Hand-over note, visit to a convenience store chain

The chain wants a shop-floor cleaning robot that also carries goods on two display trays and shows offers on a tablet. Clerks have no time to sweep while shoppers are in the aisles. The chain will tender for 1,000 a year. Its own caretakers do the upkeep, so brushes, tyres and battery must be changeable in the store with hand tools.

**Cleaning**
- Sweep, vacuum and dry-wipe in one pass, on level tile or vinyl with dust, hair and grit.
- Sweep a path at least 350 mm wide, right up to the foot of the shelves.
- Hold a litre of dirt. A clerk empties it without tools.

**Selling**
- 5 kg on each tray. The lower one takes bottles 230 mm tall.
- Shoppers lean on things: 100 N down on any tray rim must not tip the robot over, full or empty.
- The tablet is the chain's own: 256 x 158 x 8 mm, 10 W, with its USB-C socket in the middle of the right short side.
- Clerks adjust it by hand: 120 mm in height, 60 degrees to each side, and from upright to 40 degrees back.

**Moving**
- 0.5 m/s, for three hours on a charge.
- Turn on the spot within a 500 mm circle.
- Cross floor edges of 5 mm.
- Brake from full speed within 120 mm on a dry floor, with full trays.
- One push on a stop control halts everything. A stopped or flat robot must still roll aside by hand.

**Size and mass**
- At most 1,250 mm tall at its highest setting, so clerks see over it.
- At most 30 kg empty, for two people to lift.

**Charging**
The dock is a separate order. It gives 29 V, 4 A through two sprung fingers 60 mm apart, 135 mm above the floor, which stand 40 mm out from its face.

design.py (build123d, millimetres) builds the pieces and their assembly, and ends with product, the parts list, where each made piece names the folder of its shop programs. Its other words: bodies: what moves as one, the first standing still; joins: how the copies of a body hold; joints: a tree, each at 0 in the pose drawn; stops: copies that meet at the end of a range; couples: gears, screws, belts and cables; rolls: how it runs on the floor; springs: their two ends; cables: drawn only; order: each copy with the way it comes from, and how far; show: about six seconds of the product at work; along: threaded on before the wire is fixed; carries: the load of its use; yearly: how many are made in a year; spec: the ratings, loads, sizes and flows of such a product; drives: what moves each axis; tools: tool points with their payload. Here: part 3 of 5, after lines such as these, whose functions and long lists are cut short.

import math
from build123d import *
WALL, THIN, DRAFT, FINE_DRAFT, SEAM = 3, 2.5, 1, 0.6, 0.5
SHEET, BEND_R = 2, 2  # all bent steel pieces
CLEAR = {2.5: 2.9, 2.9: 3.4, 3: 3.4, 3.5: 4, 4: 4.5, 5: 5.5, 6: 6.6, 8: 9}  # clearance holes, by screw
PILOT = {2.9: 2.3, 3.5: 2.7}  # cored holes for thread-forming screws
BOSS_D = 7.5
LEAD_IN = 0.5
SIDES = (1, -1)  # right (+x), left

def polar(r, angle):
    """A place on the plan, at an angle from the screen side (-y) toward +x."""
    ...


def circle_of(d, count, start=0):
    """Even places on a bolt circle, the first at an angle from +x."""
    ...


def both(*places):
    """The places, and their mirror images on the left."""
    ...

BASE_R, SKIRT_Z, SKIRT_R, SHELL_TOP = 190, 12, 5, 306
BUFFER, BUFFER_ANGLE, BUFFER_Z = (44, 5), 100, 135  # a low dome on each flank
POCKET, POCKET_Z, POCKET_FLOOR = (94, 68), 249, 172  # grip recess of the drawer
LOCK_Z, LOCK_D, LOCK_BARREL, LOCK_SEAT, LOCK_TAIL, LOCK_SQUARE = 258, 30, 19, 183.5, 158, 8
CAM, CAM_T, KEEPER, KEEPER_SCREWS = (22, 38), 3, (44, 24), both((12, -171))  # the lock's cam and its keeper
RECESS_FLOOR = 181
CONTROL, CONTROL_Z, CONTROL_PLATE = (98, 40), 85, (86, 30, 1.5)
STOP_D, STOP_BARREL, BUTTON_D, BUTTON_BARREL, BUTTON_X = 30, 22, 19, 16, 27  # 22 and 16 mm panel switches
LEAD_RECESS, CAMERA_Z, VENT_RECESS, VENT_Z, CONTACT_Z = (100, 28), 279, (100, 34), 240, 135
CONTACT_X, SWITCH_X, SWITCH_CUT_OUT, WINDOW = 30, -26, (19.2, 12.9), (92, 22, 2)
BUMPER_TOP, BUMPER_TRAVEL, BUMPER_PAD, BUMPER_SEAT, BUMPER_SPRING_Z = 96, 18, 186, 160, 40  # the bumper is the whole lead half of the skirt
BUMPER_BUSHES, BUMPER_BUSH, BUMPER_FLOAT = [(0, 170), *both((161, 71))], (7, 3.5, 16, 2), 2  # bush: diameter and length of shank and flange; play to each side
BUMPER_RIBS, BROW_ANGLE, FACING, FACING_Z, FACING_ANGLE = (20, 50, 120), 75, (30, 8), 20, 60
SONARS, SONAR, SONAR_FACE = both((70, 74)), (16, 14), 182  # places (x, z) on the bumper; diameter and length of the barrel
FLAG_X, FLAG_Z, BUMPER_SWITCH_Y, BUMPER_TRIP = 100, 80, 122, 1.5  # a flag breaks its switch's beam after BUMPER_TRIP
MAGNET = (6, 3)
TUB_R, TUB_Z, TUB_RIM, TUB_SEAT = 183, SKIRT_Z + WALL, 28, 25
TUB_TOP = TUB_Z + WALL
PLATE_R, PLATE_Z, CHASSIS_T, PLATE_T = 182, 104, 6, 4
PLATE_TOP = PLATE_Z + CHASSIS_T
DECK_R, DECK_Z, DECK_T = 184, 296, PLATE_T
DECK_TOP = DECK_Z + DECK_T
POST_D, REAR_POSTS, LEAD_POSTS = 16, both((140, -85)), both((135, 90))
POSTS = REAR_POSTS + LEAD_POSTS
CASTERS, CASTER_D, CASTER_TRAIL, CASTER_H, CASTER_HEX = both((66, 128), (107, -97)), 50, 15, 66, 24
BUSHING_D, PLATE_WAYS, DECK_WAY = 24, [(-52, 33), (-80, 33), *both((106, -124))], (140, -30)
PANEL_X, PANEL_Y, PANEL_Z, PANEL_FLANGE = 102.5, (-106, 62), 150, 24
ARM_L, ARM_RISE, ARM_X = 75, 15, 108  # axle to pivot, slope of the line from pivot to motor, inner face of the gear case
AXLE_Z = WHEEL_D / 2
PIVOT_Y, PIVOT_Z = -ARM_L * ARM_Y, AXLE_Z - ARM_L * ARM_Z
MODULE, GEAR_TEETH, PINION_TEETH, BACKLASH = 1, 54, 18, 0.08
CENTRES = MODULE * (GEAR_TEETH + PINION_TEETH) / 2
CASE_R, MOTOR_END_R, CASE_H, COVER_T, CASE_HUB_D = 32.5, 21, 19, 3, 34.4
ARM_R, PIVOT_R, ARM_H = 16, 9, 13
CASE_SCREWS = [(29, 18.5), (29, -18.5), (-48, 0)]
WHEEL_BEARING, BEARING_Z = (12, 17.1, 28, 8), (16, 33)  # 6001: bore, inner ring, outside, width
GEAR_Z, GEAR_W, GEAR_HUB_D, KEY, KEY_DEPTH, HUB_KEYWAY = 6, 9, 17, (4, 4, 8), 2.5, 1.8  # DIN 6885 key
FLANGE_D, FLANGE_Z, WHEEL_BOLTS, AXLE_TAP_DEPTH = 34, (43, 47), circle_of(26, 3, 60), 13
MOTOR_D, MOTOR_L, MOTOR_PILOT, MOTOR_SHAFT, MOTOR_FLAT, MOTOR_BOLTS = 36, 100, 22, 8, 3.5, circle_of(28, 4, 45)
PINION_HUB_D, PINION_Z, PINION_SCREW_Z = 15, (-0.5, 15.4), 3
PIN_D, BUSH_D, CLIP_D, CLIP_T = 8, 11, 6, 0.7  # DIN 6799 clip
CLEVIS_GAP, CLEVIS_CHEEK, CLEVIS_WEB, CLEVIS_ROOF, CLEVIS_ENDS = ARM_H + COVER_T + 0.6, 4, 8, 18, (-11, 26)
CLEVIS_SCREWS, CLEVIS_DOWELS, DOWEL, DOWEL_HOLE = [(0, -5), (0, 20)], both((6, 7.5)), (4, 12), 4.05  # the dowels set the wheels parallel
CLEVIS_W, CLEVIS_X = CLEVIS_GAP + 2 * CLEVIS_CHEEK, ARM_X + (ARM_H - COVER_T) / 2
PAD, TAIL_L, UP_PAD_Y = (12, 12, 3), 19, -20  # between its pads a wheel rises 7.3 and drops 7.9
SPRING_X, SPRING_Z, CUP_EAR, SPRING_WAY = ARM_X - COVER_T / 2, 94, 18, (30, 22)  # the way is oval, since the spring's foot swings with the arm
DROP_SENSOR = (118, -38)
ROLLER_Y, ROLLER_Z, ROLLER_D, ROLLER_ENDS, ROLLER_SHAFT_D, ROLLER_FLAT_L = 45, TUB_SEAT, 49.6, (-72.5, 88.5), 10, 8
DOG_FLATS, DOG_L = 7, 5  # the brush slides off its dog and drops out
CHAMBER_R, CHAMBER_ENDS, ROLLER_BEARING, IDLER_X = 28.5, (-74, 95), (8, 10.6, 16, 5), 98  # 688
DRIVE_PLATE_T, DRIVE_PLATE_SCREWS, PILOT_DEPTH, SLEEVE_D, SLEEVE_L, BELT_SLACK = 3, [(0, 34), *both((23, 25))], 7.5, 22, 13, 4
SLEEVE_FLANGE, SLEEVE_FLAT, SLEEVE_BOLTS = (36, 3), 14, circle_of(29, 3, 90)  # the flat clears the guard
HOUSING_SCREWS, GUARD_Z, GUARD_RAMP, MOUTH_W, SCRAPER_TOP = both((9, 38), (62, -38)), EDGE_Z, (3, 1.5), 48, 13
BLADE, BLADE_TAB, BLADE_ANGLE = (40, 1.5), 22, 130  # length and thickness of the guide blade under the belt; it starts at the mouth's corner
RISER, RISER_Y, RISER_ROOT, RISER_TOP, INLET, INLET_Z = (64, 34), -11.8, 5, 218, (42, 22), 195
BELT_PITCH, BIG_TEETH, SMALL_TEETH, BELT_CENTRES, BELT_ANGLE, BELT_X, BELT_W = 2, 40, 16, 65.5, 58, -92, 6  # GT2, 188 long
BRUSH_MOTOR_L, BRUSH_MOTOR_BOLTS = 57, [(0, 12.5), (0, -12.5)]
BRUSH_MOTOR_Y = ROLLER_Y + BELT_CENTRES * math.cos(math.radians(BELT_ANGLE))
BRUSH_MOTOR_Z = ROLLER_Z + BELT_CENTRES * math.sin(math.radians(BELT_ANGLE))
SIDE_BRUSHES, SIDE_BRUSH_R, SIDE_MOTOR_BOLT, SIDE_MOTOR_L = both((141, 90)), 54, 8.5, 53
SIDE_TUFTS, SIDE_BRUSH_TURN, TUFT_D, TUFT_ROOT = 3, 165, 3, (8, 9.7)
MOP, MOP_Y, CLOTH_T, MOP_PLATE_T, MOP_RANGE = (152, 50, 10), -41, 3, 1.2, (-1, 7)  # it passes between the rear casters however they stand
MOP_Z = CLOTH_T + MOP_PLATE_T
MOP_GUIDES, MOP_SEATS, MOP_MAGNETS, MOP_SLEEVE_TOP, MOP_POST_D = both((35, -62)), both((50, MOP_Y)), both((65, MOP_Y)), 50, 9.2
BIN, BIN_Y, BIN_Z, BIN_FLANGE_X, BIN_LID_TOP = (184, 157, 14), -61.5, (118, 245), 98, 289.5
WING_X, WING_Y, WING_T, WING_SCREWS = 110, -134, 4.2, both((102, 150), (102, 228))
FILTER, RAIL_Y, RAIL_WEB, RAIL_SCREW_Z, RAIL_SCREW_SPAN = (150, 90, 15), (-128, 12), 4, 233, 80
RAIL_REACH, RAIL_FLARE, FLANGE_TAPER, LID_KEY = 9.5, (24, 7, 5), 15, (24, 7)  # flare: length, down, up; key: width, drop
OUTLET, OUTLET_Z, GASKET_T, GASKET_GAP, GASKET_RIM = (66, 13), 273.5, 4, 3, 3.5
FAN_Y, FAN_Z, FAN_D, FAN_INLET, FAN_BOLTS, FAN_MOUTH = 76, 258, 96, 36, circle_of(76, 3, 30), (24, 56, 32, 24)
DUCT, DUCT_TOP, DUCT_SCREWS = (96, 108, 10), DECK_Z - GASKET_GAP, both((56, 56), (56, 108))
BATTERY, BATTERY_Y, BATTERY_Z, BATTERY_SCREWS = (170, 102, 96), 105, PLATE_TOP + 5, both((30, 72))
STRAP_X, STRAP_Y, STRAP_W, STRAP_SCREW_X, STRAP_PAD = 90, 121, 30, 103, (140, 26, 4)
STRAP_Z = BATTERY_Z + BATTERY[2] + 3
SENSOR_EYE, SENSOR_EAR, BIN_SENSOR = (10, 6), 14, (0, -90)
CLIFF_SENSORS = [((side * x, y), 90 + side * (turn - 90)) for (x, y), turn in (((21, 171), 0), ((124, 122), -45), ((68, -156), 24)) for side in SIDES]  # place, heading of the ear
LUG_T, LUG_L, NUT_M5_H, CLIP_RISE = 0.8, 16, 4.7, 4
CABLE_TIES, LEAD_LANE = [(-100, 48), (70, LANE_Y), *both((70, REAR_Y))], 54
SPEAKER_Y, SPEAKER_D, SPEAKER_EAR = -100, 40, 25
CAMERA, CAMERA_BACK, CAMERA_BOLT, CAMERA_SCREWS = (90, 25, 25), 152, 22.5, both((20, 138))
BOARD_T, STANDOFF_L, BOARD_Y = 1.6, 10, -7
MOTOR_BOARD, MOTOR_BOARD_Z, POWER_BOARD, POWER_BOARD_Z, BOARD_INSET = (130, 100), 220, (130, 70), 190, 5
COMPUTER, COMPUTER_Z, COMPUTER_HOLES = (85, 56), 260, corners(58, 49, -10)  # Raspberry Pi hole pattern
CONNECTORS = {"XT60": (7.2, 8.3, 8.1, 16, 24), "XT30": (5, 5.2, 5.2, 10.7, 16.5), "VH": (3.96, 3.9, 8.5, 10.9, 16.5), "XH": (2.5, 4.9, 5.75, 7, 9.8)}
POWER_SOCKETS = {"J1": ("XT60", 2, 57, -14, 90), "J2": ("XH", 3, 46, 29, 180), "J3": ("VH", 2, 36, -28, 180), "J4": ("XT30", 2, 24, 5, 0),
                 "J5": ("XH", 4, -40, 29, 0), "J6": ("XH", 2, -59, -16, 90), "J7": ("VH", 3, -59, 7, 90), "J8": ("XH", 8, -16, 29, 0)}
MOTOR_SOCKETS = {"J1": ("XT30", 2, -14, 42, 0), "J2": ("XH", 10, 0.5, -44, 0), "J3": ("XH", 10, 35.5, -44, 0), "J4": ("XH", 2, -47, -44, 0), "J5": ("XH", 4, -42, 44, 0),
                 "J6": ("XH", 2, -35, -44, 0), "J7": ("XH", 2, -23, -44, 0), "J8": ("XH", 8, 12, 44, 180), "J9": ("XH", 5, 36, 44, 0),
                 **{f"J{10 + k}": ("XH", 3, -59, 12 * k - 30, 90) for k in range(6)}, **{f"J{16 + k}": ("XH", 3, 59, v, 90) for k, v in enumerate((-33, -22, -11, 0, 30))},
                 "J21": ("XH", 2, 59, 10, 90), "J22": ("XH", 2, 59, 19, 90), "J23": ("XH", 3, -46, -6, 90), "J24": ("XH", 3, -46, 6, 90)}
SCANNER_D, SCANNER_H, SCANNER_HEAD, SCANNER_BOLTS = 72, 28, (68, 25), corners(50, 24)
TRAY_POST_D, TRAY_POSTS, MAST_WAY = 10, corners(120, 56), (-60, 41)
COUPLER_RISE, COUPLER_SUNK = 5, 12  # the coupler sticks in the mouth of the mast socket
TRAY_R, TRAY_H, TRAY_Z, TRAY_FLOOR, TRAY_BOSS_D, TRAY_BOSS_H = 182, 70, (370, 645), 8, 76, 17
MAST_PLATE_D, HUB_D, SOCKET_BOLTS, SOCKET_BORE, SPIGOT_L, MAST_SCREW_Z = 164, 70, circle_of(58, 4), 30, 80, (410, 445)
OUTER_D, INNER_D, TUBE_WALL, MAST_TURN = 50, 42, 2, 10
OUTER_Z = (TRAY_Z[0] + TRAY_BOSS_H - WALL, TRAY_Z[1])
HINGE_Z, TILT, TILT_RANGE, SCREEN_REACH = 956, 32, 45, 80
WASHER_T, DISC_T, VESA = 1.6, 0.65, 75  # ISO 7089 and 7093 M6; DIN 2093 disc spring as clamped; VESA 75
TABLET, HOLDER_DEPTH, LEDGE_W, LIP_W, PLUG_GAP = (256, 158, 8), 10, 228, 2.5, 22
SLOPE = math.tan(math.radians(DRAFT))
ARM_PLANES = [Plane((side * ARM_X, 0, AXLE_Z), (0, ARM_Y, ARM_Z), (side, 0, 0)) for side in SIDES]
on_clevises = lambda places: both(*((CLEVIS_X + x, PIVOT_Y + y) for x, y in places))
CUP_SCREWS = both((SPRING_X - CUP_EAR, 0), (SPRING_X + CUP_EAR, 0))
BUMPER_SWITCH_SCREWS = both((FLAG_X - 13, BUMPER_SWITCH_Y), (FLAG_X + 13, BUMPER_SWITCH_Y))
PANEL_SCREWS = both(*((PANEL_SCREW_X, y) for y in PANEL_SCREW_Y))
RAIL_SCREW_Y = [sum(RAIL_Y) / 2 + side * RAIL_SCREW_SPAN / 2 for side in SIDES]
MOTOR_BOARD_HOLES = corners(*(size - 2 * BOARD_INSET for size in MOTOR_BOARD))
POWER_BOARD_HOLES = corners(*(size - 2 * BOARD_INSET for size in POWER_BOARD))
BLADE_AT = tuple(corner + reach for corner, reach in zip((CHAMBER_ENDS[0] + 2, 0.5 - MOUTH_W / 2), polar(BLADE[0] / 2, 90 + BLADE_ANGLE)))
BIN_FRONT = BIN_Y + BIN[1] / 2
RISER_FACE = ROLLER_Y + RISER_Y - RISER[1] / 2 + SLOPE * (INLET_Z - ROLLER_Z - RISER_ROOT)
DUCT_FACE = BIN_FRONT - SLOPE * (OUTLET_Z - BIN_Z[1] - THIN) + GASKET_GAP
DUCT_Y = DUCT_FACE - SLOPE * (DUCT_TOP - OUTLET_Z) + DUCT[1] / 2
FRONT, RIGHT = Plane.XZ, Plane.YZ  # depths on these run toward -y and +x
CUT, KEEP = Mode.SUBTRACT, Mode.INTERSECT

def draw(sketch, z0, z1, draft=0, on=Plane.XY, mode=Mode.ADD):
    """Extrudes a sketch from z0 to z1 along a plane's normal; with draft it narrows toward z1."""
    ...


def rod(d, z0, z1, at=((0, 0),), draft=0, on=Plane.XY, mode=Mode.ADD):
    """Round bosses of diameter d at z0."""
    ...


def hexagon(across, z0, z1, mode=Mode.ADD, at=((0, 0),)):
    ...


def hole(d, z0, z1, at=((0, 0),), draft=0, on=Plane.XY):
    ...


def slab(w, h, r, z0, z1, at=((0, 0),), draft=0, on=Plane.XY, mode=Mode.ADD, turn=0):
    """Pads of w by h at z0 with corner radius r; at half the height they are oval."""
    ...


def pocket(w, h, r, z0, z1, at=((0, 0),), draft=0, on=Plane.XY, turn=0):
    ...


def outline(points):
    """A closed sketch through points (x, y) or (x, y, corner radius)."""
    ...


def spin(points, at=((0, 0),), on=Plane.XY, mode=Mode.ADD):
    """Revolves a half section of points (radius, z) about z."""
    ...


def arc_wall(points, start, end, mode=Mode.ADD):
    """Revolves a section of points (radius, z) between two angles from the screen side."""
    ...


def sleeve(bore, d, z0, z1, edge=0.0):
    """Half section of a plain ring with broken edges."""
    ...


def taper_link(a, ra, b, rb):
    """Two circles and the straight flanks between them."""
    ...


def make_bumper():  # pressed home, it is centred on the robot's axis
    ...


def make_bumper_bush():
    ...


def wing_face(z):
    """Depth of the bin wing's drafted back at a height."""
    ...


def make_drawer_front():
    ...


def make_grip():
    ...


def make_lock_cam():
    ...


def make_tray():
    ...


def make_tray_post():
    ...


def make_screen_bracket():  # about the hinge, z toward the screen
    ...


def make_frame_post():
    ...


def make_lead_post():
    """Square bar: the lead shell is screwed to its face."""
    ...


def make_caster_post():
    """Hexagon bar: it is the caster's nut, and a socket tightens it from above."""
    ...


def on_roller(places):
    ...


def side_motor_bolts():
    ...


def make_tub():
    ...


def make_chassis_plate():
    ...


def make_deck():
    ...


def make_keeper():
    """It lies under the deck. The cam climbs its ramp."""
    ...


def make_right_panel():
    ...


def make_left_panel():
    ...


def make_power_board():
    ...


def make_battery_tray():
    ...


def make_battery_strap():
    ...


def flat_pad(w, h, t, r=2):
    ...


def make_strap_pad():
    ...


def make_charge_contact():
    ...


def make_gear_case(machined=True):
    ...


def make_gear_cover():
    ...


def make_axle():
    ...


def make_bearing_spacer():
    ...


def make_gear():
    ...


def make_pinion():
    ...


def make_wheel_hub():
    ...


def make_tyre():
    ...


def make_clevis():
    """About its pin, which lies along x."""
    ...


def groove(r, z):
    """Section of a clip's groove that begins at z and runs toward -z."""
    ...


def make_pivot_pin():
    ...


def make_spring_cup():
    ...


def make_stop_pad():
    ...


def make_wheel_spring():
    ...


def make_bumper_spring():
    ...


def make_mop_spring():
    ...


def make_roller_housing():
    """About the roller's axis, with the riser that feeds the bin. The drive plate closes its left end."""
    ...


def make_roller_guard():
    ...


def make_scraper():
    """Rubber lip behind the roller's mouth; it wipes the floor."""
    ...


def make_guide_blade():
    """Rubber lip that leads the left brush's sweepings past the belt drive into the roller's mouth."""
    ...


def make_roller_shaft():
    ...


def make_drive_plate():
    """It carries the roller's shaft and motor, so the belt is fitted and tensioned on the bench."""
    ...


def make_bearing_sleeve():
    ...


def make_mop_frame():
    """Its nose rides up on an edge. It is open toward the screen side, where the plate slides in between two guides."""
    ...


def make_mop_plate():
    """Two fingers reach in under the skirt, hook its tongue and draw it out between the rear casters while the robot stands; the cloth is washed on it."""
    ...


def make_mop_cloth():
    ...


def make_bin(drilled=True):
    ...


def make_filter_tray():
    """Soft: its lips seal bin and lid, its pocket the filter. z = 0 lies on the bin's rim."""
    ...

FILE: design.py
def make_bin_lid():
    (w, h, r), bottom, centre = BIN, BIN_Z[1] + THIN, [(0, BIN_Y)]
    with BuildPart() as lid:
        slab(w, h, r, bottom, BIN_LID_TOP, centre, DRAFT)
        fillet(lid.edges().group_by(Axis.Z)[-1], 3)
        slab(LID_KEY[0], THIN + 1, 0, bottom, bottom + 5, [(0, BIN_FRONT - h - THIN / 2)], DRAFT)
        slab(LID_KEY[0], THIN - 0.4, 0, bottom, BIN_Z[1] - LID_KEY[1], [(0, BIN_FRONT - h - THIN / 2 - 0.7)], DRAFT)
        pocket(w - 2 * THIN, h - 2 * THIN, r - THIN, bottom, BIN_LID_TOP - THIN, centre, DRAFT)
        slab(2.2, FILTER[1] - 10, 0, BIN_LID_TOP - THIN, bottom, both((FILTER[0] / 2 - 3, BIN_Y)), FINE_DRAFT)  # they hold the filter down against the air
        pocket(*OUTLET, 4, -BIN_FRONT - 1, -BIN_FRONT + 8, [(0, OUTLET_Z)], on=FRONT)
    return lid.part


def rail_ledge(face, way, flare):
    """Side view of a ledge whose face lies at a height from the bin's rim; both ends flare away along way."""
    half, length = (RAIL_Y[1] - RAIL_Y[0]) / 2, RAIL_FLARE[0]
    edge = [(-half, face + way * flare), (length - half, face), (half - length, face), (half, face + way * flare)]
    return edge + [(y, z + way * WALL) for y, z in reversed(edge)]


def make_bin_rail():
    """x from the panel, negative toward the bin, z from the bin's rim."""
    (_, down, up), screws = RAIL_FLARE, both((RAIL_SCREW_SPAN / 2, RAIL_SCREW_Z - BIN_Z[1]))
    with BuildPart() as rail:
        slab(RAIL_Y[1] - RAIL_Y[0] + 2, 28, 2, 0, -RAIL_WEB, [(0, -4)], DRAFT, RIGHT)
        for ledge in (rail_ledge(-WALL, -1, down), rail_ledge(0.6, 1, up)):
            draw(outline(ledge), -RAIL_WEB, -RAIL_REACH, on=RIGHT)
        rod(BOSS_D, -RAIL_WEB, 1 - RAIL_REACH, screws, DRAFT, RIGHT)
        hole(PILOT[2.9], 0, -RAIL_REACH, screws, on=RIGHT)
    return rail.part


def gasket(port, rim=GASKET_RIM):
    with BuildPart() as part:
        slab(port[0] + 2 * rim, port[1] + 2 * rim, 4 + rim, 0, GASKET_T)
        pocket(*port, 4, 0, GASKET_T)
    return part.part


def make_inlet_gasket():
    return gasket(INLET)


def make_outlet_gasket():
    return gasket(OUTLET)


def make_duct_gasket():
    return gasket((DUCT[0] - 8, DUCT[1] - 8), 6)


def on_fan(places):
    return [(x, y + FAN_Y) for x, y in places]


def make_fan_duct():
    (w, h, r), centre = DUCT, [(0, DUCT_Y)]
    with BuildPart() as duct:
        slab(w, h, r, DUCT_TOP, FAN_Z, centre, DRAFT)
        slab(20, 14, 5, DUCT_TOP - THIN, DUCT_TOP, [(x - math.copysign(3, x), y) for x, y in DUCT_SCREWS])
        rod(9, DUCT_TOP, DECK_Z, DUCT_SCREWS, DRAFT)
        pocket(w - 2 * THIN, h - 2 * THIN, r - THIN, DUCT_TOP, FAN_Z + THIN, centre, DRAFT)
        pocket(*OUTLET, 4, -DUCT_FACE - 6, -DUCT_FACE + 2, [(0, OUTLET_Z)], on=FRONT)
        hole(FAN_INLET + 4.4, FAN_Z, FAN_Z + THIN, [(0, FAN_Y)])
        hole(CLEAR[3], FAN_Z, FAN_Z + THIN, on_fan(FAN_BOLTS))
        hole(CLEAR[4], DUCT_TOP - THIN, DECK_Z, DUCT_SCREWS)
    return duct.part


def make_exhaust_sleeve():
    """z = 0 is the fan's mouth; it flares toward the vents."""
    _, reach, w, h = FAN_MOUTH
    length = RECESS_FLOOR - WALL - FAN_Y - reach
    with BuildPart() as tube:
        slab(w + 4, h + 4, 5, -7, 0)
        slab(w + 7.2, h + 7.2, 6.6, length, 0, draft=math.degrees(math.atan(1.6 / length)))
        pocket(w - 0.8, h - 0.8, 2.6, -7, 0)
        pocket(w + 3.2, h + 3.2, 4.6, length, 0, draft=math.degrees(math.atan(2 / length)))
    return tube.part


# ---------------------------------------------------------------- standard parts
def shank(d, length):
    tip = min(0.12 * d, 0.6)
    return [(0, -length), (d / 2 - tip, -length), (d / 2, tip - length)]


def make_button_screw(d, length):  # ISO 7380
    head, key = {2.5: (4.7, 1.5), 3: (5.7, 2), 4: (7.6, 2.5), 5: (9.5, 3), 6: (10.5, 4), 8: (14, 5)}[d]
    k = 0.55 * d
    with BuildPart() as screw:
        spin([*shank(d, length), (d / 2, 0), (head / 2, 0), (head / 2, 0.15 * k), (0.42 * head, 0.6 * k), (0.24 * head, k), (0, k)])
        hexagon(key, 0.35 * k, k, CUT)
    return screw.part


def make_cap_screw(d, length):  # ISO 4762
    head, key = {3: (5.5, 2.5), 6: (10, 5)}[d]
    with BuildPart() as screw:
        spin([*shank(d, length), (d / 2, 0), (head / 2, 0), (head / 2, 0.9 * d), (0.45 * head, d), (0, d)])
        hexagon(key, 0.45 * d, d, CUT)
    return screw.part


def make_flat_screw(d, length):  # ISO 10642
    with BuildPart() as screw:
        spin([*shank(d, length), (d / 2, -0.62 * d), (1.12 * d, 0), (0, 0)])
        hexagon({3: 2, 4: 2.5}[d], -0.44 * d, 0, CUT)
    return screw.part


def make_tapping_screw(d, length):
    head, k = 1.9 * d, 0.83 * d
    with BuildPart() as screw:
        spin([(0, -length), (0.1 * d, -length), (d / 2, 0.8 * d - length), (d / 2, 0), (head / 2, 0), (head / 2, 0.58 * k), (0.33 * head, k), (0, k)])
        for turn in (0, 90):
            pocket(d, 0.2 * d, 0, 0.46 * k, k, turn=turn)
    return screw.part


def make_flat_tapping_screw(d, length):  # ISO 7050
    with BuildPart() as screw:
        spin([(0, -length), (0.1 * d, -length), (d / 2, 0.8 * d - length), (d / 2, -d / 2), (d, 0), (0, 0)])
        for turn in (0, 90):
            pocket(d, 0.2 * d, 0, -0.4 * d, 0, turn=turn)
    return screw.part


def make_spring_pin(d, length):  # ISO 8752; its slit is not drawn
    with BuildPart() as pin:
        spin(sleeve(0.6 * d, d, 0, length, 0.2))
    return pin.part


def make_set_screw(d, length):  # ISO 4026
    with BuildPart() as screw:
        spin([*shank(d, length), (d / 2, 0), (0, 0)])
        hexagon(d / 2, -d / 2, 0, CUT)
    return screw.part


def make_nut(d, across, height, insert=0):
    with BuildPart() as nut:
        hexagon(across, 0, height)
        if insert:
            rod(0.92 * across, height, height + insert)
        hole(d, 0, height + insert)
    return nut.part


def make_ring(bore, d, height):
    """Washers, standoffs, bushes, ring nuts and bearing rings."""
    with BuildPart() as ring:
        spin(sleeve(bore, d, 0, height))
    return ring.part


def make_bearing(sizes):
    bore, ring, d, width = sizes
    return make_ring(bore, ring, width), make_ring(ring + 0.5, d, width)


def make_pin(d, length):
    with BuildPart() as pin:
        spin([*shank(d, 0), (d / 2, length - 0.1 * d), (0.4 * d, length), (0, length)])
    return pin.part


def make_clip():  # DIN 6799, open toward +x
    with BuildPart() as clip:
        spin(sleeve(CLIP_D, 12, 0, CLIP_T))
        pocket(8, 5.3, 0, 0, CLIP_T, [(4, 0)])
    return clip.part


def make_o_ring(bore, cord):
    with BuildPart() as ring:
        Torus((bore + cord) / 2, cord / 2)
    return ring.part


def make_key():
    with BuildPart() as key:
        slab(KEY[0], KEY[1], 0, 0, KEY[2])
    return key.part


def make_rocker_switch():
    with BuildPart() as switch:
        slab(19, 12.7, 0, -11, 0)
        for side in SIDES:  # its snap arms catch behind the wall
            draw(outline([(side * 9.5, -WALL - 0.1), (side * 10.1, -WALL - 0.1), (side * 9.5, -9)][::-side]), -2.5, 2.5, on=FRONT)
        pocket(1, 12.7, 0, -10, 0, both((8.2, 0)))
        pocket(1, 12.7, 0, -0.5, 0, both((9, 0)))
        slab(21, 15, 0, 0, 2)
        slab(0.8, 4.8, 0, -17.1, -11, both((3.5, 0)))
        draw(outline([(-8.3, 2), (8.3, 2), (8.3, 5.1), (-8.3, 3)]), -5, 5, on=FRONT)
    return switch.part


def make_cable_bushing(plate):
    r, barb = BUSHING_D / 2, -plate - 0.1
    with BuildPart() as bushing:
        spin([(r - 1.3, barb - 3), (r - 0.4, barb - 3), (r + 0.5, barb), (r - 0.1, barb), (r - 0.1, 0), (r + 1.5, 0), (r + 1.5, 1.5), (r - 1.3, 1.5, 1)])
        for turn in (0, 60, 120):
            pocket(2 * BUSHING_D, 1, 0, barb - 3, 0, turn=turn)
    return bushing.part


def make_bumper_facing():  # as it lies on the bumper
    h, t = FACING
    with BuildPart() as strip:
        arc_wall([(BASE_R, FACING_Z), (BASE_R + t, FACING_Z, 2), (BASE_R + t, FACING_Z + h, 2), (BASE_R, FACING_Z + h)], -FACING_ANGLE, FACING_ANGLE)
    return strip.part


def make_side_buffer():
    """z = 0 is the crest of the shell that it sticks on; y runs along the shell's axis."""
    (d, h), sunk = BUFFER, 2
    with BuildPart() as dome:
        with BuildSketch(Plane.XZ):
            with BuildLine():
                Polyline((0, h), (0, -sunk), (d / 2, -sunk), (d / 2, 0.5))
                TangentArc((0, h), (d / 2, 0.5), tangent=(1, 0))
            make_face()
        revolve(axis=Axis.Z)
        hole(2 * BASE_R, -d, d, [(0, -BASE_R)], on=FRONT)
    return dome.part


def make_cable_tie():
    """A tie on its mount, hanging from z = 0; the cables run along x."""
    with BuildPart() as tie:
        slab(12, 12, 1, -4, 0)
        slab(12, 22, 4, -1.25, 1.25, [(0, -13)], on=RIGHT)
        pocket(10, 19, 3, -1.25, 1.25, [(0, -13.5)], on=RIGHT)
    return tie.part


def make_lead_clip():
    """It stands on z = 0; the lead runs along x."""
    with BuildPart() as clip:
        slab(12, 12, 1, 0, 1.5)
        rod(6.4, -3, 3, [(0, CLIP_RISE)], on=RIGHT)
        hole(3.8, -3, 3, [(0, CLIP_RISE)], on=RIGHT)
    return clip.part


def make_lug():
    """A ring terminal; its barrel points along +y."""
    with BuildPart() as lug:
        rod(10, 0, LUG_T)
        slab(5, LUG_L - 4, 0, 0, LUG_T, [(0, LUG_L / 2 - 2)])
        rod(5, 7 - LUG_L, -LUG_L, [(0, LUG_T / 2)], on=FRONT)
        hole(5.3, 0, LUG_T)
    return lug.part


# ---------------------------------------------------------------- bought units; a motor's shaft points along +z from its face
def make_motor(d, length, pilot, shaft, bolts, head=0):
    """The case of a motor; head is the length of its gearhead."""
    with BuildPart() as motor:
        spin([(0, -length), (d / 2 - 1.5, -length), (d / 2 - 0.3, 1.2 - length), (d / 2 - 0.3, -head - 1), (d / 2, -head - 1), (d / 2, 0), (pilot / 2, 0), (pilot / 2, 2), (0, 2)])
        hole(shaft + 0.1, -12, 2)
        hole(3, -6, 0, bolts)
    return motor.part


def make_motor_shaft(d, length, flat):
    with BuildPart() as shaft:
        rod(d, -11.9, length)
        pocket(2, d, 0, 2.2, length, [(flat + 1, 0)])
    return shaft.part


def pitch_radius(teeth):
    return teeth * BELT_PITCH / (2 * math.pi)


def make_pulley(teeth, bore):
    """z = 0 is the middle of the belt; the hub lies toward +z."""
    r, hub, edge = pitch_radius(teeth) - 0.25, bore / 2 + 4.5, BELT_W / 2 + 0.5
    with BuildPart() as pulley:
        spin([(bore / 2, -edge - 1), (r + 2, -edge - 1), (r + 2, -edge), (r, -edge), (r, edge), (r + 2, edge), (r + 2, edge + 1), (hub, edge + 1), (hub, edge + 8), (bore / 2, edge + 8)])
        hole(3, 0, hub, [(0, edge + 4.5)], on=RIGHT)
    return pulley.part


def make_belt():
    big, small = pitch_radius(BIG_TEETH) - 0.25, pitch_radius(SMALL_TEETH) - 0.25
    with BuildPart() as belt:
        draw(taper_link((0, 0), big + 0.8, (BELT_CENTRES, 0), small + 0.8), -BELT_W / 2, BELT_W / 2)
        draw(taper_link((0, 0), big, (BELT_CENTRES, 0), small), -BELT_W / 2, BELT_W / 2, mode=CUT)
    return belt.part


def make_roller_brush():  # the bristles are 56 across and bend 3 on the floor; drawn as bent all round
    start, end = ROLLER_ENDS
    with BuildSketch() as rows, PolarLocations(ROLLER_D / 4 + 4.95, 4, -30):
        Rectangle(ROLLER_D / 2 - 10, 2.5)
    with BuildSketch() as socket:
        Circle(ROLLER_SHAFT_D / 2 + 0.1)
        Rectangle(DOG_FLATS + 0.2, 2 * ROLLER_SHAFT_D, mode=KEEP)
    with BuildPart() as brush:
        rod(24, start, end)
        add([Pos(0, 0, start + 1) * Solid.extrude_linear_with_rotation(row, (0, 0, 0), (0, 0, end - start - 2), 150) for row in rows.faces()])
        rod(ROLLER_SHAFT_D, end, IDLER_X)
        rod(ROLLER_BEARING[0] - 0.04, IDLER_X, IDLER_X + ROLLER_BEARING[3])
        draw(socket.sketch, start, start + DOG_L + 0.5, mode=CUT)
    return brush.part


def make_side_brush():
    """It stands on the floor, z = 0; its hub clears a threshold."""
    with BuildPart() as bore:
        rod(3.98, 8, TUB_Z)
        pocket(2, 4, 0, 8, TUB_Z, [(2.5, 0)])
    root, z = TUFT_ROOT
    run, drop = SIDE_BRUSH_R - root, z - TUFT_D / 2
    with BuildPart() as brush:
        spin([(0, 8), (10, 8), (10.5, 8.5), (10.5, 11), (6, TUB_Z - 1), (0, TUB_Z - 1)])
        for x, y in circle_of(2, SIDE_TUFTS):
            rod(TUFT_D, 0, math.hypot(run, drop), on=Plane((root * x, root * y, z), z_dir=(run * x, run * y, -drop)))
        add(bore.part, mode=CUT)
    return brush.part


def make_caster_head():
    with BuildPart() as head:
        spin([(0, CASTER_H - 12), (5, CASTER_H - 12), (5, CASTER_H - 8), (17, CASTER_H - 8), (17, CASTER_H - 4), (0, CASTER_H - 4)])
        hexagon(CASTER_HEX, CASTER_H - 4, CASTER_H)
        rod(8, CASTER_H, CASTER_H + 15)
    return head.part


def make_caster_fork():
    r, top = CASTER_D / 2, CASTER_H - 8.1
    with BuildPart() as fork:
        spin(sleeve(10.1, 34, top - 4, top))
        for side in SIDES:
            draw(outline([(-13, top - 1), (-CASTER_TRAIL - 7, r - 5, 4), (-CASTER_TRAIL + 5, r - 5, 4), (11, top - 1)]), side * 9.2, side * 11, on=RIGHT)
        rod(6, -12, 12, [(-CASTER_TRAIL, r)], on=RIGHT)
    return fork.part


def make_caster_wheel():
    with BuildPart() as wheel:
        spin([(3.05, -9), (CASTER_D / 2, -9, 4), (CASTER_D / 2, 9, 4), (3.05, 9)])
    return wheel.part


def make_fan_case():
    """z = 0 is the inlet face; the mouth points to +y."""
    x, reach, w, h = FAN_MOUTH
    mouth = [(x, VENT_Z - FAN_Z)]
    with BuildPart() as case:
        spin([(0, -43), (24, -43, 3), (24, -32), (FAN_D / 2, -32, 4), (FAN_D / 2, 0, 2), (FAN_INLET / 2 + 2, 0), (FAN_INLET / 2 + 2, 3), (0, 3)])
        slab(w, h, 3, 0, -reach, mouth, on=FRONT)
        hole(FAN_D - 5, -29.5, -7)
        hole(FAN_INLET, -7, 3)
        hole(6.1, -40, -29)
        pocket(w - 4, h - 4, 1, 0, -reach, mouth, on=FRONT)
        hole(3, -6, 0, FAN_BOLTS)
    return case.part


def make_fan_impeller():
    with BuildPart() as impeller:
        spin([(0, -39.9), (3, -39.9), (3, -27), (35, -27), (35, -25.5), (7, -25.5), (3, -17), (0, -17)])
        with BuildSketch(mode=Mode.PRIVATE) as vanes, PolarLocations(24, 9):
            Rectangle(20, 1.2, rotation=35)
        draw(vanes.sketch, -26, -9)
    return impeller.part


def make_scanner_base():
    with BuildPart() as base:
        spin([(0, 0), (SCANNER_D / 2, 0), (SCANNER_D / 2, SCANNER_H, 2), (10.05, SCANNER_H), (10.05, 10), (0, 10)])
        hole(3, 0, 6, SCANNER_BOLTS)
    return base.part


def make_scanner_head():
    (d, h), low = SCANNER_HEAD, SCANNER_H + 0.5
    with BuildPart() as head:
        spin([(0, 10.05), (10, 10.05), (10, low), (d / 2, low), (d / 2, low + h, 3), (0, low + h)])
        hole(11, d / 2 - 8, d, both((13, low + h / 2)), on=FRONT)
    return head.part


def make_ir_sensor():
    with BuildPart() as sensor:
        slab(20, 10, 1, 0, 9)
        slab(SENSOR_EYE[0] - 0.2, SENSOR_EYE[1] - 0.2, 0, -1.5, 0)
        slab(12, 8, 2, 0, 2, [(SENSOR_EAR - 2, 0)])
        hole(3.2, 0, 2, [(SENSOR_EAR, 0)])
    return sensor.part


def make_sonar():
    """z = 0 is the adhesive back of its bezel."""
    d, length = SONAR
    with BuildPart() as sonar:
        spin([(0, -length), (d / 2 - LEAD_IN, -length), (d / 2 - 0.1, -WALL - 2), (d / 2 - 0.1, 0), (d / 2 + 2, 0), (d / 2 + 1.5, 1.5), (d / 2 - 1, 1.5), (d / 2 - 1, 1), (0, 1)])
    return sonar.part


def make_bumper_switch():
    """A slotted optical switch that hangs from z = 0."""
    drop = FLAG_Z - PLATE_Z
    with BuildPart() as switch:
        slab(34, 8, 2, -2, 0)
        slab(18, 6, 0, drop - 5, -2)
        pocket(10, 6, 0, drop - 5, drop + 6)
        hole(3.2, -2, 0, both((13, 0)))
    return switch.part


def make_speaker():
    with BuildPart() as speaker:
        slab(2 * SPEAKER_EAR + 8, 9, 4.5, 0, 2)
        spin([(0, 4), (SPEAKER_D / 2 - 3, 0), (SPEAKER_D / 2, 0), (SPEAKER_D / 2, 3), (11, 9), (11, 16), (0, 16)])
        hole(SPEAKER_D - 6, 0, 2)
        hole(3.2, 0, 2, both((SPEAKER_EAR, 0)))
    return speaker.part


def make_camera():
    w, h, depth = CAMERA
    with BuildPart() as camera:
        slab(w, h, h, 0, depth)
        hole(9, depth - 1, depth, [(x, 0) for x in (-30, -8, 14, 30)])
        hole(3, 0, 6, both((CAMERA_BOLT, 0)))
    return camera.part


def make_computer():
    with BuildPart() as computer:
        slab(*COMPUTER, 3, 0, BOARD_T)
        slab(17, 14, 0, BOARD_T, 16, [(COMPUTER[0] / 2 - 8, y) for y in (-18, 0, 18)])
        slab(50, 5, 0, BOARD_T, 10, [(-10, 24.5)])
        slab(34, 34, 0, BOARD_T, 5, [(-12, -2)])
        slab(34, 2, 0, 5, 14, [(-12, y) for y in range(-18, 15, 4)])
        hole(2.75, 0, BOARD_T, COMPUTER_HOLES)
    return computer.part


def connector_size(series, pins):
    pitch, ends, depth, height, plugged = CONNECTORS[series]
    return pitch * (pins - 1) + ends, depth, height, plugged


def make_socket(series, pins):
    """A shrouded header; the slot in its wall keys the plug."""
    w, depth, height, _ = connector_size(series, pins)
    with BuildPart() as socket:
        slab(w, depth, 0, 0, height)
        pocket(w - 1.6, depth - 1.6, 0, 2, height)
        pocket(1.6, 2, 0, 3, height, [(0, depth / 2)])
    return socket.part


def make_plug(series, pins):
    w, depth, _, plugged = connector_size(series, pins)
    with BuildPart() as plug:
        slab(w - 1.56, depth - 1.6, 0, 2, plugged)
        slab(1.4, 1.6, 0, 3.2, plugged, [(0, depth / 2 - 0.8)])
        slab(w, depth - 1.6, 0, plugged - 1, plugged)
    return plug.part


def make_coupler():
    """An in-line socket on its adhesive foam pad, which lies toward -y and takes the curve of the mast socket's bore."""
    w, depth, height, _ = connector_size("XH", 2)
    with BuildPart() as coupler:
        slab(w, COUPLER_RISE, 0, -8, height, [(0, -(COUPLER_RISE + depth) / 2)])
        rod(SOCKET_BORE, -8, height, [(0, SOCKET_BORE / 2 - COUPLER_RISE)], mode=KEEP)
        add(make_socket("XH", 2))
        slab(w, depth, 0, -8, 0)
    return coupler.part


def make_battery():
    with BuildPart() as battery:
        slab(BATTERY[0], BATTERY[1], 6, 0, BATTERY[2])
    return battery.part


def make_filter():
    w, h, depth = FILTER
    with BuildPart() as cassette:
        slab(w, h, 3, 0, depth)
        pocket(3, h - 10, 0, 2, depth, [(6 * k, 0) for k in range(-11, 12)])
    return cassette.part


def make_panel_switch(d, barrel, length):
    """Bezel and barrel of a round panel switch; z = 0 is the panel's face."""
    with BuildPart() as body:
        spin([(0, -length), (barrel / 2 - 1, -length), (barrel / 2 - 1, -14), (barrel / 2, -14), (barrel / 2, 0), (d / 2, 0), (d / 2, 1.5), (d / 2 - 1, 2.5), (7, 2.5), (7, -4), (0, -4)])
    return body.part


def make_stop_head():
    r = STOP_D / 2
    with BuildPart() as head:
        spin([(0, -4), (7, -4), (7, 6), (r, 6), (r, 13, 3), (0, 14.5)])
        hole(3, 6, 15, circle_of(STOP_D + 1.6, 10))
    return head.part


def make_button_cap():
    with BuildPart() as cap:
        spin([(0, -4), (7, -4), (7, 3.5, 1), (0, 3.5)])
    return cap.part


def make_lock_body():
    """z = 0 is its seat in the grip."""
    with BuildPart() as body:
        spin([(6, LOCK_TAIL + 0.2 - LOCK_SEAT), (LOCK_BARREL / 2, LOCK_TAIL + 0.2 - LOCK_SEAT), (LOCK_BARREL / 2, 0), (LOCK_D / 2, 0), (LOCK_D / 2, 4, 1), (11.1, 4), (11.1, 1), (6, 1)])
    return body.part


def make_lock_knob():
    tail = LOCK_TAIL - LOCK_SEAT
    with BuildPart() as knob:
        spin([(0, tail), (5.95, tail), (5.95, 1), (11, 1), (11, 3.5), (0, 3.5)])
        slab(21, 5, 2.5, 3.5, 8, draft=4, turn=90)
        slab(LOCK_SQUARE, LOCK_SQUARE, 0, tail - CAM_T, tail)
        spin([(0, tail - CAM_T - 2.5), (LOCK_SQUARE / 2, tail - CAM_T - 2.5), *groove(LOCK_SQUARE / 2, tail - CAM_T), (0, tail - CAM_T)])
    return knob.part


def make_tablet():
    w, h, t = TABLET
    with BuildPart() as tablet:
        slab(w, h, 6, 0, t)
        fillet(tablet.edges().group_by(Axis.Z)[-1], 0.8)
        pocket(w - 16, h - 16, 1, t - 0.3, t)
        hole(2.5, t - 0.3, t, [(0, h / 2 - 4)])
        slab(8.3, 2.6, 1.3, w / 2 - 7, w / 2, [(0, t / 2)], on=RIGHT, mode=CUT)  # USB-C
    return tablet.part


def make_display():
    return flat_pad(TABLET[0] - 16, TABLET[1] - 16, 0.3, 1)


def make_tablet_plug():
    """x = 0 is the tablet's edge, z = 0 the middle of its socket."""
    with BuildPart() as plug:
        slab(8.3, 2.64, 1.32, -6.5, 0, on=RIGHT)
        slab(12, 6.5, 2, 0, 13, on=RIGHT)
        slab(7, 10, 2, -12, 0, [(9, 0)])
    return plug.part


# ---------------------------------------------------------------- places
UP, DOWN, AHEAD, BACK, TO_RIGHT, TO_LEFT = (0, 0, 1), (0, 0, -1), (0, 1, 0), (0, -1, 0), (1, 0, 0), (-1, 0, 0)


def at(x, y, z, way=UP, across=None):
    """A place whose z points along way, and whose x along across."""
    return Plane((x, y, z), across or (AHEAD if abs(way[0]) == 1 else TO_RIGHT), way).location


def each(places, z, way=UP):
    return [at(x, y, z, way) for x, y in places]


def on_side_brushes(z, way):
    return [at(x, y, z, way, (*polar(1, side * SIDE_BRUSH_TURN), 0)) for side, (x, y) in zip(SIDES, SIDE_BRUSHES)]


def sensor_place(place, heading, z):
    return Pos(*place, z) * Rot(0, 0, heading)


ARMS = [plane.location for plane in ARM_PLANES]
PINIONS = [arm * Pos(CENTRES, 0) * Rot(0, 0, 180 / PINION_TEETH) for arm in ARMS]
PIVOT_PINS = [at(side * (CLEVIS_X - CLEVIS_W / 2), PIVOT_Y, PIVOT_Z, (-side, 0, 0), UP) for side in SIDES]
BUMPER_AT, BUMPER_SPRING_AT = Pos(0, BUMPER_TRAVEL) * Rot(0, 0, 180), at(0, BUMPER_SEAT, BUMPER_SPRING_Z, AHEAD)
SONARS_AT = [at(x, SONAR_FACE + BUMPER_TRAVEL, z, AHEAD) for x, z in SONARS]
ROLLER = at(0, ROLLER_Y, ROLLER_Z, TO_RIGHT, DOWN)
BELT_WAY = (0, BRUSH_MOTOR_Y - ROLLER_Y, BRUSH_MOTOR_Z - ROLLER_Z)
BRUSH_MOTOR, SLEEVE = at(CHAMBER_ENDS[0], BRUSH_MOTOR_Y, BRUSH_MOTOR_Z, TO_LEFT, BELT_WAY), at(CHAMBER_ENDS[0], ROLLER_Y, ROLLER_Z, TO_LEFT, BACK)
ROLLER_BEARINGS = [SLEEVE, SLEEVE * Pos(0, 0, SLEEVE_L - ROLLER_BEARING[3]), at(IDLER_X, ROLLER_Y, ROLLER_Z, TO_RIGHT)]
BIG_PULLEY, SMALL_PULLEY = at(BELT_X, ROLLER_Y, ROLLER_Z, TO_LEFT, DOWN), at(BELT_X, BRUSH_MOTOR_Y, BRUSH_MOTOR_Z, TO_RIGHT, BELT_WAY)
BOARD_X = PANEL_X + STANDOFF_L
MOTOR_BOARD_AT, POWER_BOARD_AT, COMPUTER_AT = at(-BOARD_X, BOARD_Y, MOTOR_BOARD_Z, TO_LEFT, BACK), *(at(BOARD_X, BOARD_Y, z, TO_RIGHT) for z in (POWER_BOARD_Z, COMPUTER_Z))
BOARD_HOLES = [place * Pos(x, y) for place, holes in ((POWER_BOARD_AT, POWER_BOARD_HOLES), (MOTOR_BOARD_AT, MOTOR_BOARD_HOLES)) for x, y in holes]
SOCKETS = {(name, ref): (series, pins, place * Pos(x, y, BOARD_T) * Rot(0, 0, turn)) for name, place, table in
           (("Power board", POWER_BOARD_AT, POWER_SOCKETS), ("Motor board", MOTOR_BOARD_AT, MOTOR_SOCKETS)) for ref, (series, pins, x, y, turn) in table.items()}
SOCKET_KINDS = {("XT60", 2): "Battery", ("XT30", 2): "Motor rail", ("VH", 2): "Power", ("VH", 3): "Computer",
                ("XH", 2): "Two-way", ("XH", 3): "Sensor", ("XH", 4): "Four-way", ("XH", 5): "Five-way", ("XH", 8): "Link", ("XH", 10): "Wheel"}
sockets_of = lambda *kind: [place for *its, place in SOCKETS.values() if tuple(its) == kind]
SENSORS = [*(sensor_place(*s, TUB_SEAT) for s in CLIFF_SENSORS), *(sensor_place(p, 90, PLATE_TOP) for p in both(DROP_SENSOR)), sensor_place(BIN_SENSOR, 0, DECK_TOP)]
STOP, *BUTTONS = [at(x, -RECESS_FLOOR - CONTROL_PLATE[2], CONTROL_Z, BACK) for x in (0, BUTTON_X, -BUTTON_X)]
BEHIND_CONTROLS = Pos(0, 0, -CONTROL_PLATE[2] - WALL - 4)
LOCK = at(0, -LOCK_SEAT, LOCK_Z, BACK)
CAM_AT = LOCK * Pos(0, 0, LOCK_TAIL - LOCK_SEAT - CAM_T)
STUDS = [at(side * CONTACT_X, RECESS_FLOOR - WALL, CONTACT_Z, BACK) for side in SIDES]
LEAD_CLIPS = [at(30, LEAD_LANE, DECK_TOP), at(0.6 * MAST_WAY[0], 0.6 * MAST_WAY[1], TRAY_Z[0] - PLATE_T, DOWN, (*MAST_WAY, 0))]
COUPLER = at(0, COUPLER_RISE - SOCKET_BORE / 2, OUTER_Z[0] + SPIGOT_L - COUPLER_SUNK)
MAST = Rot(0, 0, MAST_TURN)
SCREEN = MAST * Pos(0, 0, HINGE_Z) * Rot(90 - TILT, 0, 0)
TABLET_AT = SCREEN * Pos(0, -0.3, SCREEN_REACH - TABLET[2])
FLIP, SIDEWAYS = Rot(180, 0, 0), Rot(0, 90, 0)
on_hinge = lambda x: MAST * at(x, 0, HINGE_Z, TO_RIGHT)

if __name__ == "__main__":
    m2_5x6, m3x5, m3x6, m3x8, m4x6, m4x8, m4x10, m4x25, m5x10, m5x12, m6x16, m8x16 = (make_button_screw(*size) for size in ((2.5, 6), (3, 5), (3, 6), (3, 8), (4, 6), (4, 8), (4, 10), (4, 25), (5, 10), (5, 12), (6, 16), (8, 16)))
    tap3x10, tap4x10, tap4x13 = (make_tapping_screw(*size) for size in ((2.9, 9.5), (3.5, 9.5), (3.5, 13)))
    flat_m3x6, flat_m4x12, cap_m3x16, set_screw, clip = make_flat_screw(3, 6), make_flat_screw(4, 12), make_cap_screw(3, 16), make_set_screw(3, 4), make_clip()

    wide_washer, m6_washer, standoff, small_standoff = make_ring(4.3, 12, 1), make_ring(6.4, 12, WASHER_T), make_ring(3, 4.2, STANDOFF_L), make_ring(2.5, 4.2, STANDOFF_L)
    (wheel_inner, wheel_outer), (roller_inner, roller_outer) = make_bearing(WHEEL_BEARING), make_bearing(ROLLER_BEARING)
    frame_post, caster_post, tray_post, tray, clevis, stop_pad = make_frame_post(), make_caster_post(), make_tray_post(), make_tray(), make_clevis(), make_stop_pad()
    gear_case, gear_cover, axle, gear, pinion, wheel_hub, tyre = make_gear_case(), make_gear_cover(), make_axle(), make_gear(), make_pinion(), make_wheel_hub(), make_tyre()
    spacer, key, pivot_pin, bumper_bush, spring_cup, bin_rail = make_bearing_spacer(), make_key(), make_pivot_pin(), make_bumper_bush(), make_spring_cup(), make_bin_rail()
    wheel_spring, mop_spring, lead_post, dowel, screen_bracket, contact = make_wheel_spring(), make_mop_spring(), make_lead_post(), make_pin(*DOWEL), make_screen_bracket(), make_charge_contact()
    drive_motor, drive_shaft = make_motor(MOTOR_D, MOTOR_L, MOTOR_PILOT, MOTOR_SHAFT, MOTOR_BOLTS, 34), make_motor_shaft(MOTOR_SHAFT, 17, MOTOR_FLAT)
    side_motor, side_shaft, side_brush = make_motor(25, SIDE_MOTOR_L, 7, 4, both((SIDE_MOTOR_BOLT, 0)), 22), make_motor_shaft(4, 9.5, 1.5), make_side_brush()
    caster_head, caster_fork, caster_wheel, bushing, deck_bushing = make_caster_head(), make_caster_fork(), make_caster_wheel(), make_cable_bushing(CHASSIS_T), make_cable_bushing(DECK_T)
    sonar, side_buffer, flat_tap4x16 = make_sonar(), make_side_buffer(), make_flat_tapping_screw(3.5, 16)
    ir_sensor, bumper_switch, button_body, button_cap = make_ir_sensor(), make_bumper_switch(), make_panel_switch(BUTTON_D, BUTTON_BARREL, 26), make_button_cap()
    pivot_bush, gear_washer, button_nut, m5_nut, magnet = make_ring(PIN_D + 0.02, BUSH_D + 0.03, ARM_H + COVER_T), make_ring(5.3, 15, 1.2), make_ring(BUTTON_BARREL, 21, 4), make_nut(5, 8, NUT_M5_H), make_pin(*MAGNET)
    cable_tie, lead_clip, lug, friction_washer, disc_spring = make_cable_tie(), make_lead_clip(), make_lug(), make_ring(6.4, 18, WASHER_T), make_ring(6.2, 12, DISC_T)
    socket, plug = {kind: make_socket(*kind) for kind in SOCKET_KINDS}, {kind: make_plug(*kind) for kind in SOCKET_KINDS}

    assembly = Compound(children=[
        Location() * make_tub(),  # Tub-1
        Pos(0, 0, PLATE_Z) * make_chassis_plate(),  # Chassis plate-1
        Pos(0, 0, DECK_Z) * make_deck(),  # Deck-1
        *[place * frame_post for place in each(REAR_POSTS, PLATE_TOP)],  # Frame post
        *[place * lead_post for place in each(LEAD_POSTS, PLATE_TOP)],  # Lead post
        *[place * m6x16 for place in each(POSTS, PLATE_Z, DOWN) + each(POSTS, DECK_TOP)],  # Post screw
        *[place * bushing for place in each(PLATE_WAYS, PLATE_TOP)],  # Cable bushing
        *[place * deck_bushing for place in each(both(DECK_WAY), DECK_TOP)],  # Deck bushing
        *[place * cable_tie for place in each(CABLE_TIES, PLATE_Z)],  # Cable tie
        *[place * lead_clip for place in LEAD_CLIPS],  # Lead clip
        COUPLER * make_coupler(),  # Coupler-1
        COUPLER * make_plug("XH", 2),  # Mast plug-1
        *[place * caster_post for place in each(CASTERS, CASTER_H + WALL)],  # Caster post
        *[place * m8x16 for place in each(CASTERS, PLATE_TOP)],  # Caster screw
        *[place * caster_head for place in each(CASTERS, 0)],  # Caster head
        *[place * caster_fork for place in each(CASTERS, 0)],  # Caster fork
        *[at(x, y - CASTER_TRAIL, CASTER_D / 2, TO_RIGHT) * caster_wheel for x, y in CASTERS],  # Caster wheel

        *[arm * gear_case for arm in ARMS],  # Gear case
        *[at(x, 0, AXLE_Z, TO_RIGHT) * gear_cover for x in (ARM_X - COVER_T, -ARM_X)],  # Gear cover
        *[arm * Pos(x, y, ARM_H) * cap_m3x16 for arm in ARMS for x, y in CASE_SCREWS],  # Case screw
        *[arm * Pos(-ARM_L, 0, -COVER_T) * pivot_bush for arm in ARMS],  # Pivot bush
        *[arm * Pos(0, 0, z) * wheel_inner for arm in ARMS for z in BEARING_Z],  # Wheel bearing inner
        *[arm * Pos(0, 0, z) * wheel_outer for arm in ARMS for z in BEARING_Z],  # Wheel bearing outer
        *[arm * Pos(0, 0, BEARING_Z[0] + WHEEL_BEARING[3]) * spacer for arm in ARMS],  # Bearing spacer
        *[arm * axle for arm in ARMS],  # Axle
        *[arm * Pos(WHEEL_BEARING[0] / 2 - KEY_DEPTH + KEY[1] / 2, 0, GEAR_Z + 0.5) * key for arm in ARMS],  # Key
        *[arm * gear for arm in ARMS],  # Gear
        *[arm * Pos(0, 0, GEAR_Z) * FLIP * gear_washer for arm in ARMS],  # Gear washer
        *[arm * Pos(0, 0, GEAR_Z - 1.2) * FLIP * m5x10 for arm in ARMS],  # Gear screw
        *[arm * wheel_hub for arm in ARMS],  # Wheel hub
        *[arm * tyre for arm in ARMS],  # Tyre
        *[arm * Pos(x, y, FLANGE_Z[1] + WALL) * m4x8 for arm in ARMS for x, y in WHEEL_BOLTS],  # Wheel screw
        *[arm * Pos(CENTRES, 0, -COVER_T) * drive_motor for arm in ARMS],  # Drive motor
        *[place * Pos(0, 0, -COVER_T) * drive_shaft for place in PINIONS],  # Drive motor shaft
        *[arm * Pos(CENTRES + x, y) * m3x6 for arm in ARMS for x, y in MOTOR_BOLTS],  # Drive motor screw
        *[place * pinion for place in PINIONS],  # Pinion
        *[place * Pos(MOTOR_FLAT + 4, 0, PINION_SCREW_Z) * SIDEWAYS * set_screw for place in PINIONS],  # Pinion screw
        *[Pos(side * CLEVIS_X, PIVOT_Y, PIVOT_Z) * clevis for side in SIDES],  # Clevis
        *[place * dowel for place in each(on_clevises(CLEVIS_DOWELS), PLATE_TOP - DOWEL[1])],  # Clevis dowel
        *[place * m5x12 for place in each(on_clevises(CLEVIS_SCREWS), PLATE_TOP)],  # Clevis screw
        *[place * pivot_pin for place in PIVOT_PINS],  # Pivot pin
        *[place * Pos(0, 0, -CLEVIS_W - CLIP_T - 0.12) * clip for place in PIVOT_PINS],  # Clip
        *[place * stop_pad for place in each(both((ARM_X + 12, UP_PAD_Y)), PLATE_Z - PAD[2])],  # Stop pad
        *[place * stop_pad for place in each(both((ARM_X + 3, PIVOT_Y + TAIL_L)), PIVOT_Z + CLEVIS_ROOF - PAD[2])],  # Stop pad
        *[place * wheel_spring for place in each(both((SPRING_X, 0)), SPRING_Z)],  # Wheel spring
        *[place * spring_cup for place in each(both((SPRING_X, 0)), PLATE_TOP)],  # Spring cup
        *[place * m4x8 for place in each(CUP_SCREWS, PLATE_TOP + WALL)],  # Cup screw

        BUMPER_AT * make_bumper(),  # Bumper-1
        BUMPER_AT * make_bumper_facing(),  # Bumper facing-1
        *[place * sonar for place in SONARS_AT],  # Ultrasonic sensor
        *[place * bumper_bush for place in each(BUMPER_BUSHES, TUB_Z)],  # Bumper bush
        BUMPER_SPRING_AT * make_bumper_spring(),  # Bumper spring-1
        *[place * flat_tap4x16 for place in each(BUMPER_BUSHES, TUB_Z - BUMPER_BUSH[1] - BUMPER_BUSH[3], DOWN)],  # Bumper screw
        *[place * bumper_switch for place in each(both((FLAG_X, BUMPER_SWITCH_Y)), PLATE_Z)],  # Bumper switch
        *[place * m3x5 for place in each(BUMPER_SWITCH_SCREWS, PLATE_Z - 2, DOWN)],  # Switch screw

        Pos(0, ROLLER_Y, ROLLER_Z) * make_roller_housing(),  # Roller housing-1
        *[place * tap3x10 for place in each(on_roller(HOUSING_SCREWS), ROLLER_Z + THIN)],  # Housing screw
        Pos(0, ROLLER_Y, ROLLER_Z) * make_roller_guard(),  # Roller guard-1
        at(sum(CHAMBER_ENDS) / 2, ROLLER_Y - MOUTH_W / 2, SCRAPER_TOP / 2, AHEAD) * make_scraper(),  # Scraper-1
        Pos(0, ROLLER_Y) * Pos(*BLADE_AT) * Rot(0, 0, BLADE_ANGLE) * at(0, BLADE[1] / 2, 0, BACK) * make_guide_blade(),  # Guide blade-1
        ROLLER * make_roller_shaft(),  # Roller shaft-1
        ROLLER * make_roller_brush(),  # Roller brush-1
        at(CHAMBER_ENDS[0] - DRIVE_PLATE_T, ROLLER_Y, ROLLER_Z, TO_RIGHT) * make_drive_plate(),  # Drive plate-1
        *[at(CHAMBER_ENDS[0] - DRIVE_PLATE_T, ROLLER_Y + y, ROLLER_Z + z, TO_LEFT) * tap3x10 for y, z in DRIVE_PLATE_SCREWS],  # Drive plate screw
        SLEEVE * make_bearing_sleeve(),  # Bearing sleeve-1
        *[SLEEVE * Pos(x, y, DRIVE_PLATE_T + SLEEVE_FLANGE[1]) * m3x6 for x, y in SLEEVE_BOLTS],  # Sleeve screw
        *[place * roller_inner for place in ROLLER_BEARINGS],  # Roller bearing inner
        *[place * roller_outer for place in ROLLER_BEARINGS],  # Roller bearing outer
        BIG_PULLEY * make_pulley(BIG_TEETH, ROLLER_BEARING[0]),  # Roller pulley-1
        SMALL_PULLEY * make_pulley(SMALL_TEETH, 5),  # Motor pulley-1
        *[place * Pos(flat + 4, 0, BELT_W / 2 + 5) * SIDEWAYS * set_screw for place, flat in ((BIG_PULLEY, MOTOR_FLAT), (SMALL_PULLEY, 2))],  # Pulley screw
        at(BELT_X, ROLLER_Y, ROLLER_Z, TO_RIGHT, BELT_WAY) * make_belt(),  # Belt-1
        BRUSH_MOTOR * make_motor(MOTOR_D, BRUSH_MOTOR_L, 13, 5, BRUSH_MOTOR_BOLTS),  # Roller motor-1
        BRUSH_MOTOR * make_motor_shaft(5, 21, 2),  # Roller motor shaft-1
        *[BRUSH_MOTOR * Pos(x, y, DRIVE_PLATE_T) * m3x8 for x, y in BRUSH_MOTOR_BOLTS],  # Roller motor screw
        *[place * side_motor for place in each(SIDE_BRUSHES, TUB_TOP, DOWN)],  # Side motor
        *[place * side_shaft for place in on_side_brushes(TUB_TOP, DOWN)],  # Side motor shaft
        *[place * flat_m3x6 for place in each(side_motor_bolts(), TUB_Z, DOWN)],  # Side motor screw
        *[place * side_brush for place in on_side_brushes(0, UP)],  # Side brush

        Location() * make_mop_frame(),  # Mop frame-1
        Pos(0, MOP_Y, CLOTH_T) * make_mop_plate(),  # Mop plate-1
        Pos(0, MOP_Y, 0) * make_mop_cloth(),  # Mop cloth-1
        *[place * magnet for place in each(MOP_MAGNETS, MOP_Z)],  # Magnet
        *[place * mop_spring for place in each(MOP_SEATS, MOP_Z + THIN)],  # Mop spring
        *[place * wide_washer for place in each(MOP_GUIDES, MOP_SLEEVE_TOP - MOP_RANGE[0])],  # Mop washer
        *[place * tap4x10 for place in each(MOP_GUIDES, MOP_SLEEVE_TOP - MOP_RANGE[0] + 1)],  # Mop screw

        Location() * make_bin(),  # Bin-1
        Pos(0, BIN_Y, BIN_Z[1]) * make_filter_tray(),  # Filter tray-1
        Pos(0, BIN_Y, BIN_Z[1] + THIN - FILTER[2]) * make_filter(),  # Filter-1
        Location() * make_bin_lid(),  # Bin lid-1
        Location() * make_drawer_front(),  # Drawer front-1
        *[at(x, 2 * WING_Y + wing_face(z), z, AHEAD) * tap4x13 for x, z in WING_SCREWS],  # Drawer screw
        Location() * make_grip(),  # Grip-1
        LOCK * make_lock_body(),  # Lock body-1
        LOCK * make_lock_knob(),  # Lock knob-1
        LOCK * Pos(0, 0, POCKET_FLOOR - WALL - LOCK_SEAT - 4) * make_ring(LOCK_BARREL, 26, 4),  # Lock nut-1
        CAM_AT * make_lock_cam(),  # Lock cam-1
        CAM_AT * Pos(0, 0, -CLIP_T) * Rot(0, 0, -90) * clip,  # Clip-3
        Pos(0, 0, DECK_Z - PLATE_T) * make_keeper(),  # Keeper-1
        *[place * m4x8 for place in each(KEEPER_SCREWS, DECK_TOP)],  # Keeper screw
        *[Pos(side * PANEL_X, sum(RAIL_Y) / 2, BIN_Z[1]) * Rot(0, 0, 90 - side * 90) * bin_rail for side in SIDES],  # Bin rail
        *[at(side * (PANEL_X + SHEET), y, RAIL_SCREW_Z, (side, 0, 0)) * tap3x10 for side in SIDES for y in RAIL_SCREW_Y],  # Rail screw
        at(0, RISER_FACE, INLET_Z, (0, -1, SLOPE)) * make_inlet_gasket(),  # Inlet gasket-1
        at(0, DUCT_FACE, OUTLET_Z, (0, -1, -SLOPE)) * make_outlet_gasket(),  # Outlet gasket-1
        Location() * make_fan_duct(),  # Fan duct-1
        at(0, DUCT_Y, DECK_Z, DOWN) * make_duct_gasket(),  # Duct gasket-1
        *[place * m4x10 for place in each(DUCT_SCREWS, DUCT_TOP - THIN, DOWN)],  # Duct screw
        Pos(0, FAN_Y, FAN_Z) * make_fan_case(),  # Fan case-1
        Pos(0, FAN_Y, FAN_Z) * make_fan_impeller(),  # Fan impeller-1
        *[place * m3x6 for place in each(on_fan(FAN_BOLTS), FAN_Z + THIN)],  # Fan screw
        at(FAN_MOUTH[0], FAN_Y + FAN_MOUTH[1], VENT_Z, AHEAD) * make_exhaust_sleeve(),  # Exhaust sleeve-1

        Pos(0, BATTERY_Y, PLATE_TOP) * make_battery_tray(),  # Battery tray-1
        *[place * m4x8 for place in each(BATTERY_SCREWS, PLATE_TOP + THIN)],  # Battery tray screw
        Pos(0, BATTERY_Y, BATTERY_Z) * make_battery(),  # Battery-1
        Pos(0, STRAP_Y, PLATE_TOP) * make_battery_strap(),  # Battery strap-1
        Pos(0, STRAP_Y, STRAP_Z - STRAP_PAD[2]) * make_strap_pad(),  # Strap pad-1
        *[place * m4x6 for place in each(both((STRAP_SCREW_X, STRAP_Y)), PLATE_TOP + SHEET)],  # Strap screw
        Location() * make_right_panel(),  # Right panel-1
        Location() * make_left_panel(),  # Left panel-1
        *[place * m4x6 for place in each(PANEL_SCREWS, DECK_Z - SHEET, DOWN)],  # Panel screw
        POWER_BOARD_AT * make_power_board(),  # Power board-1
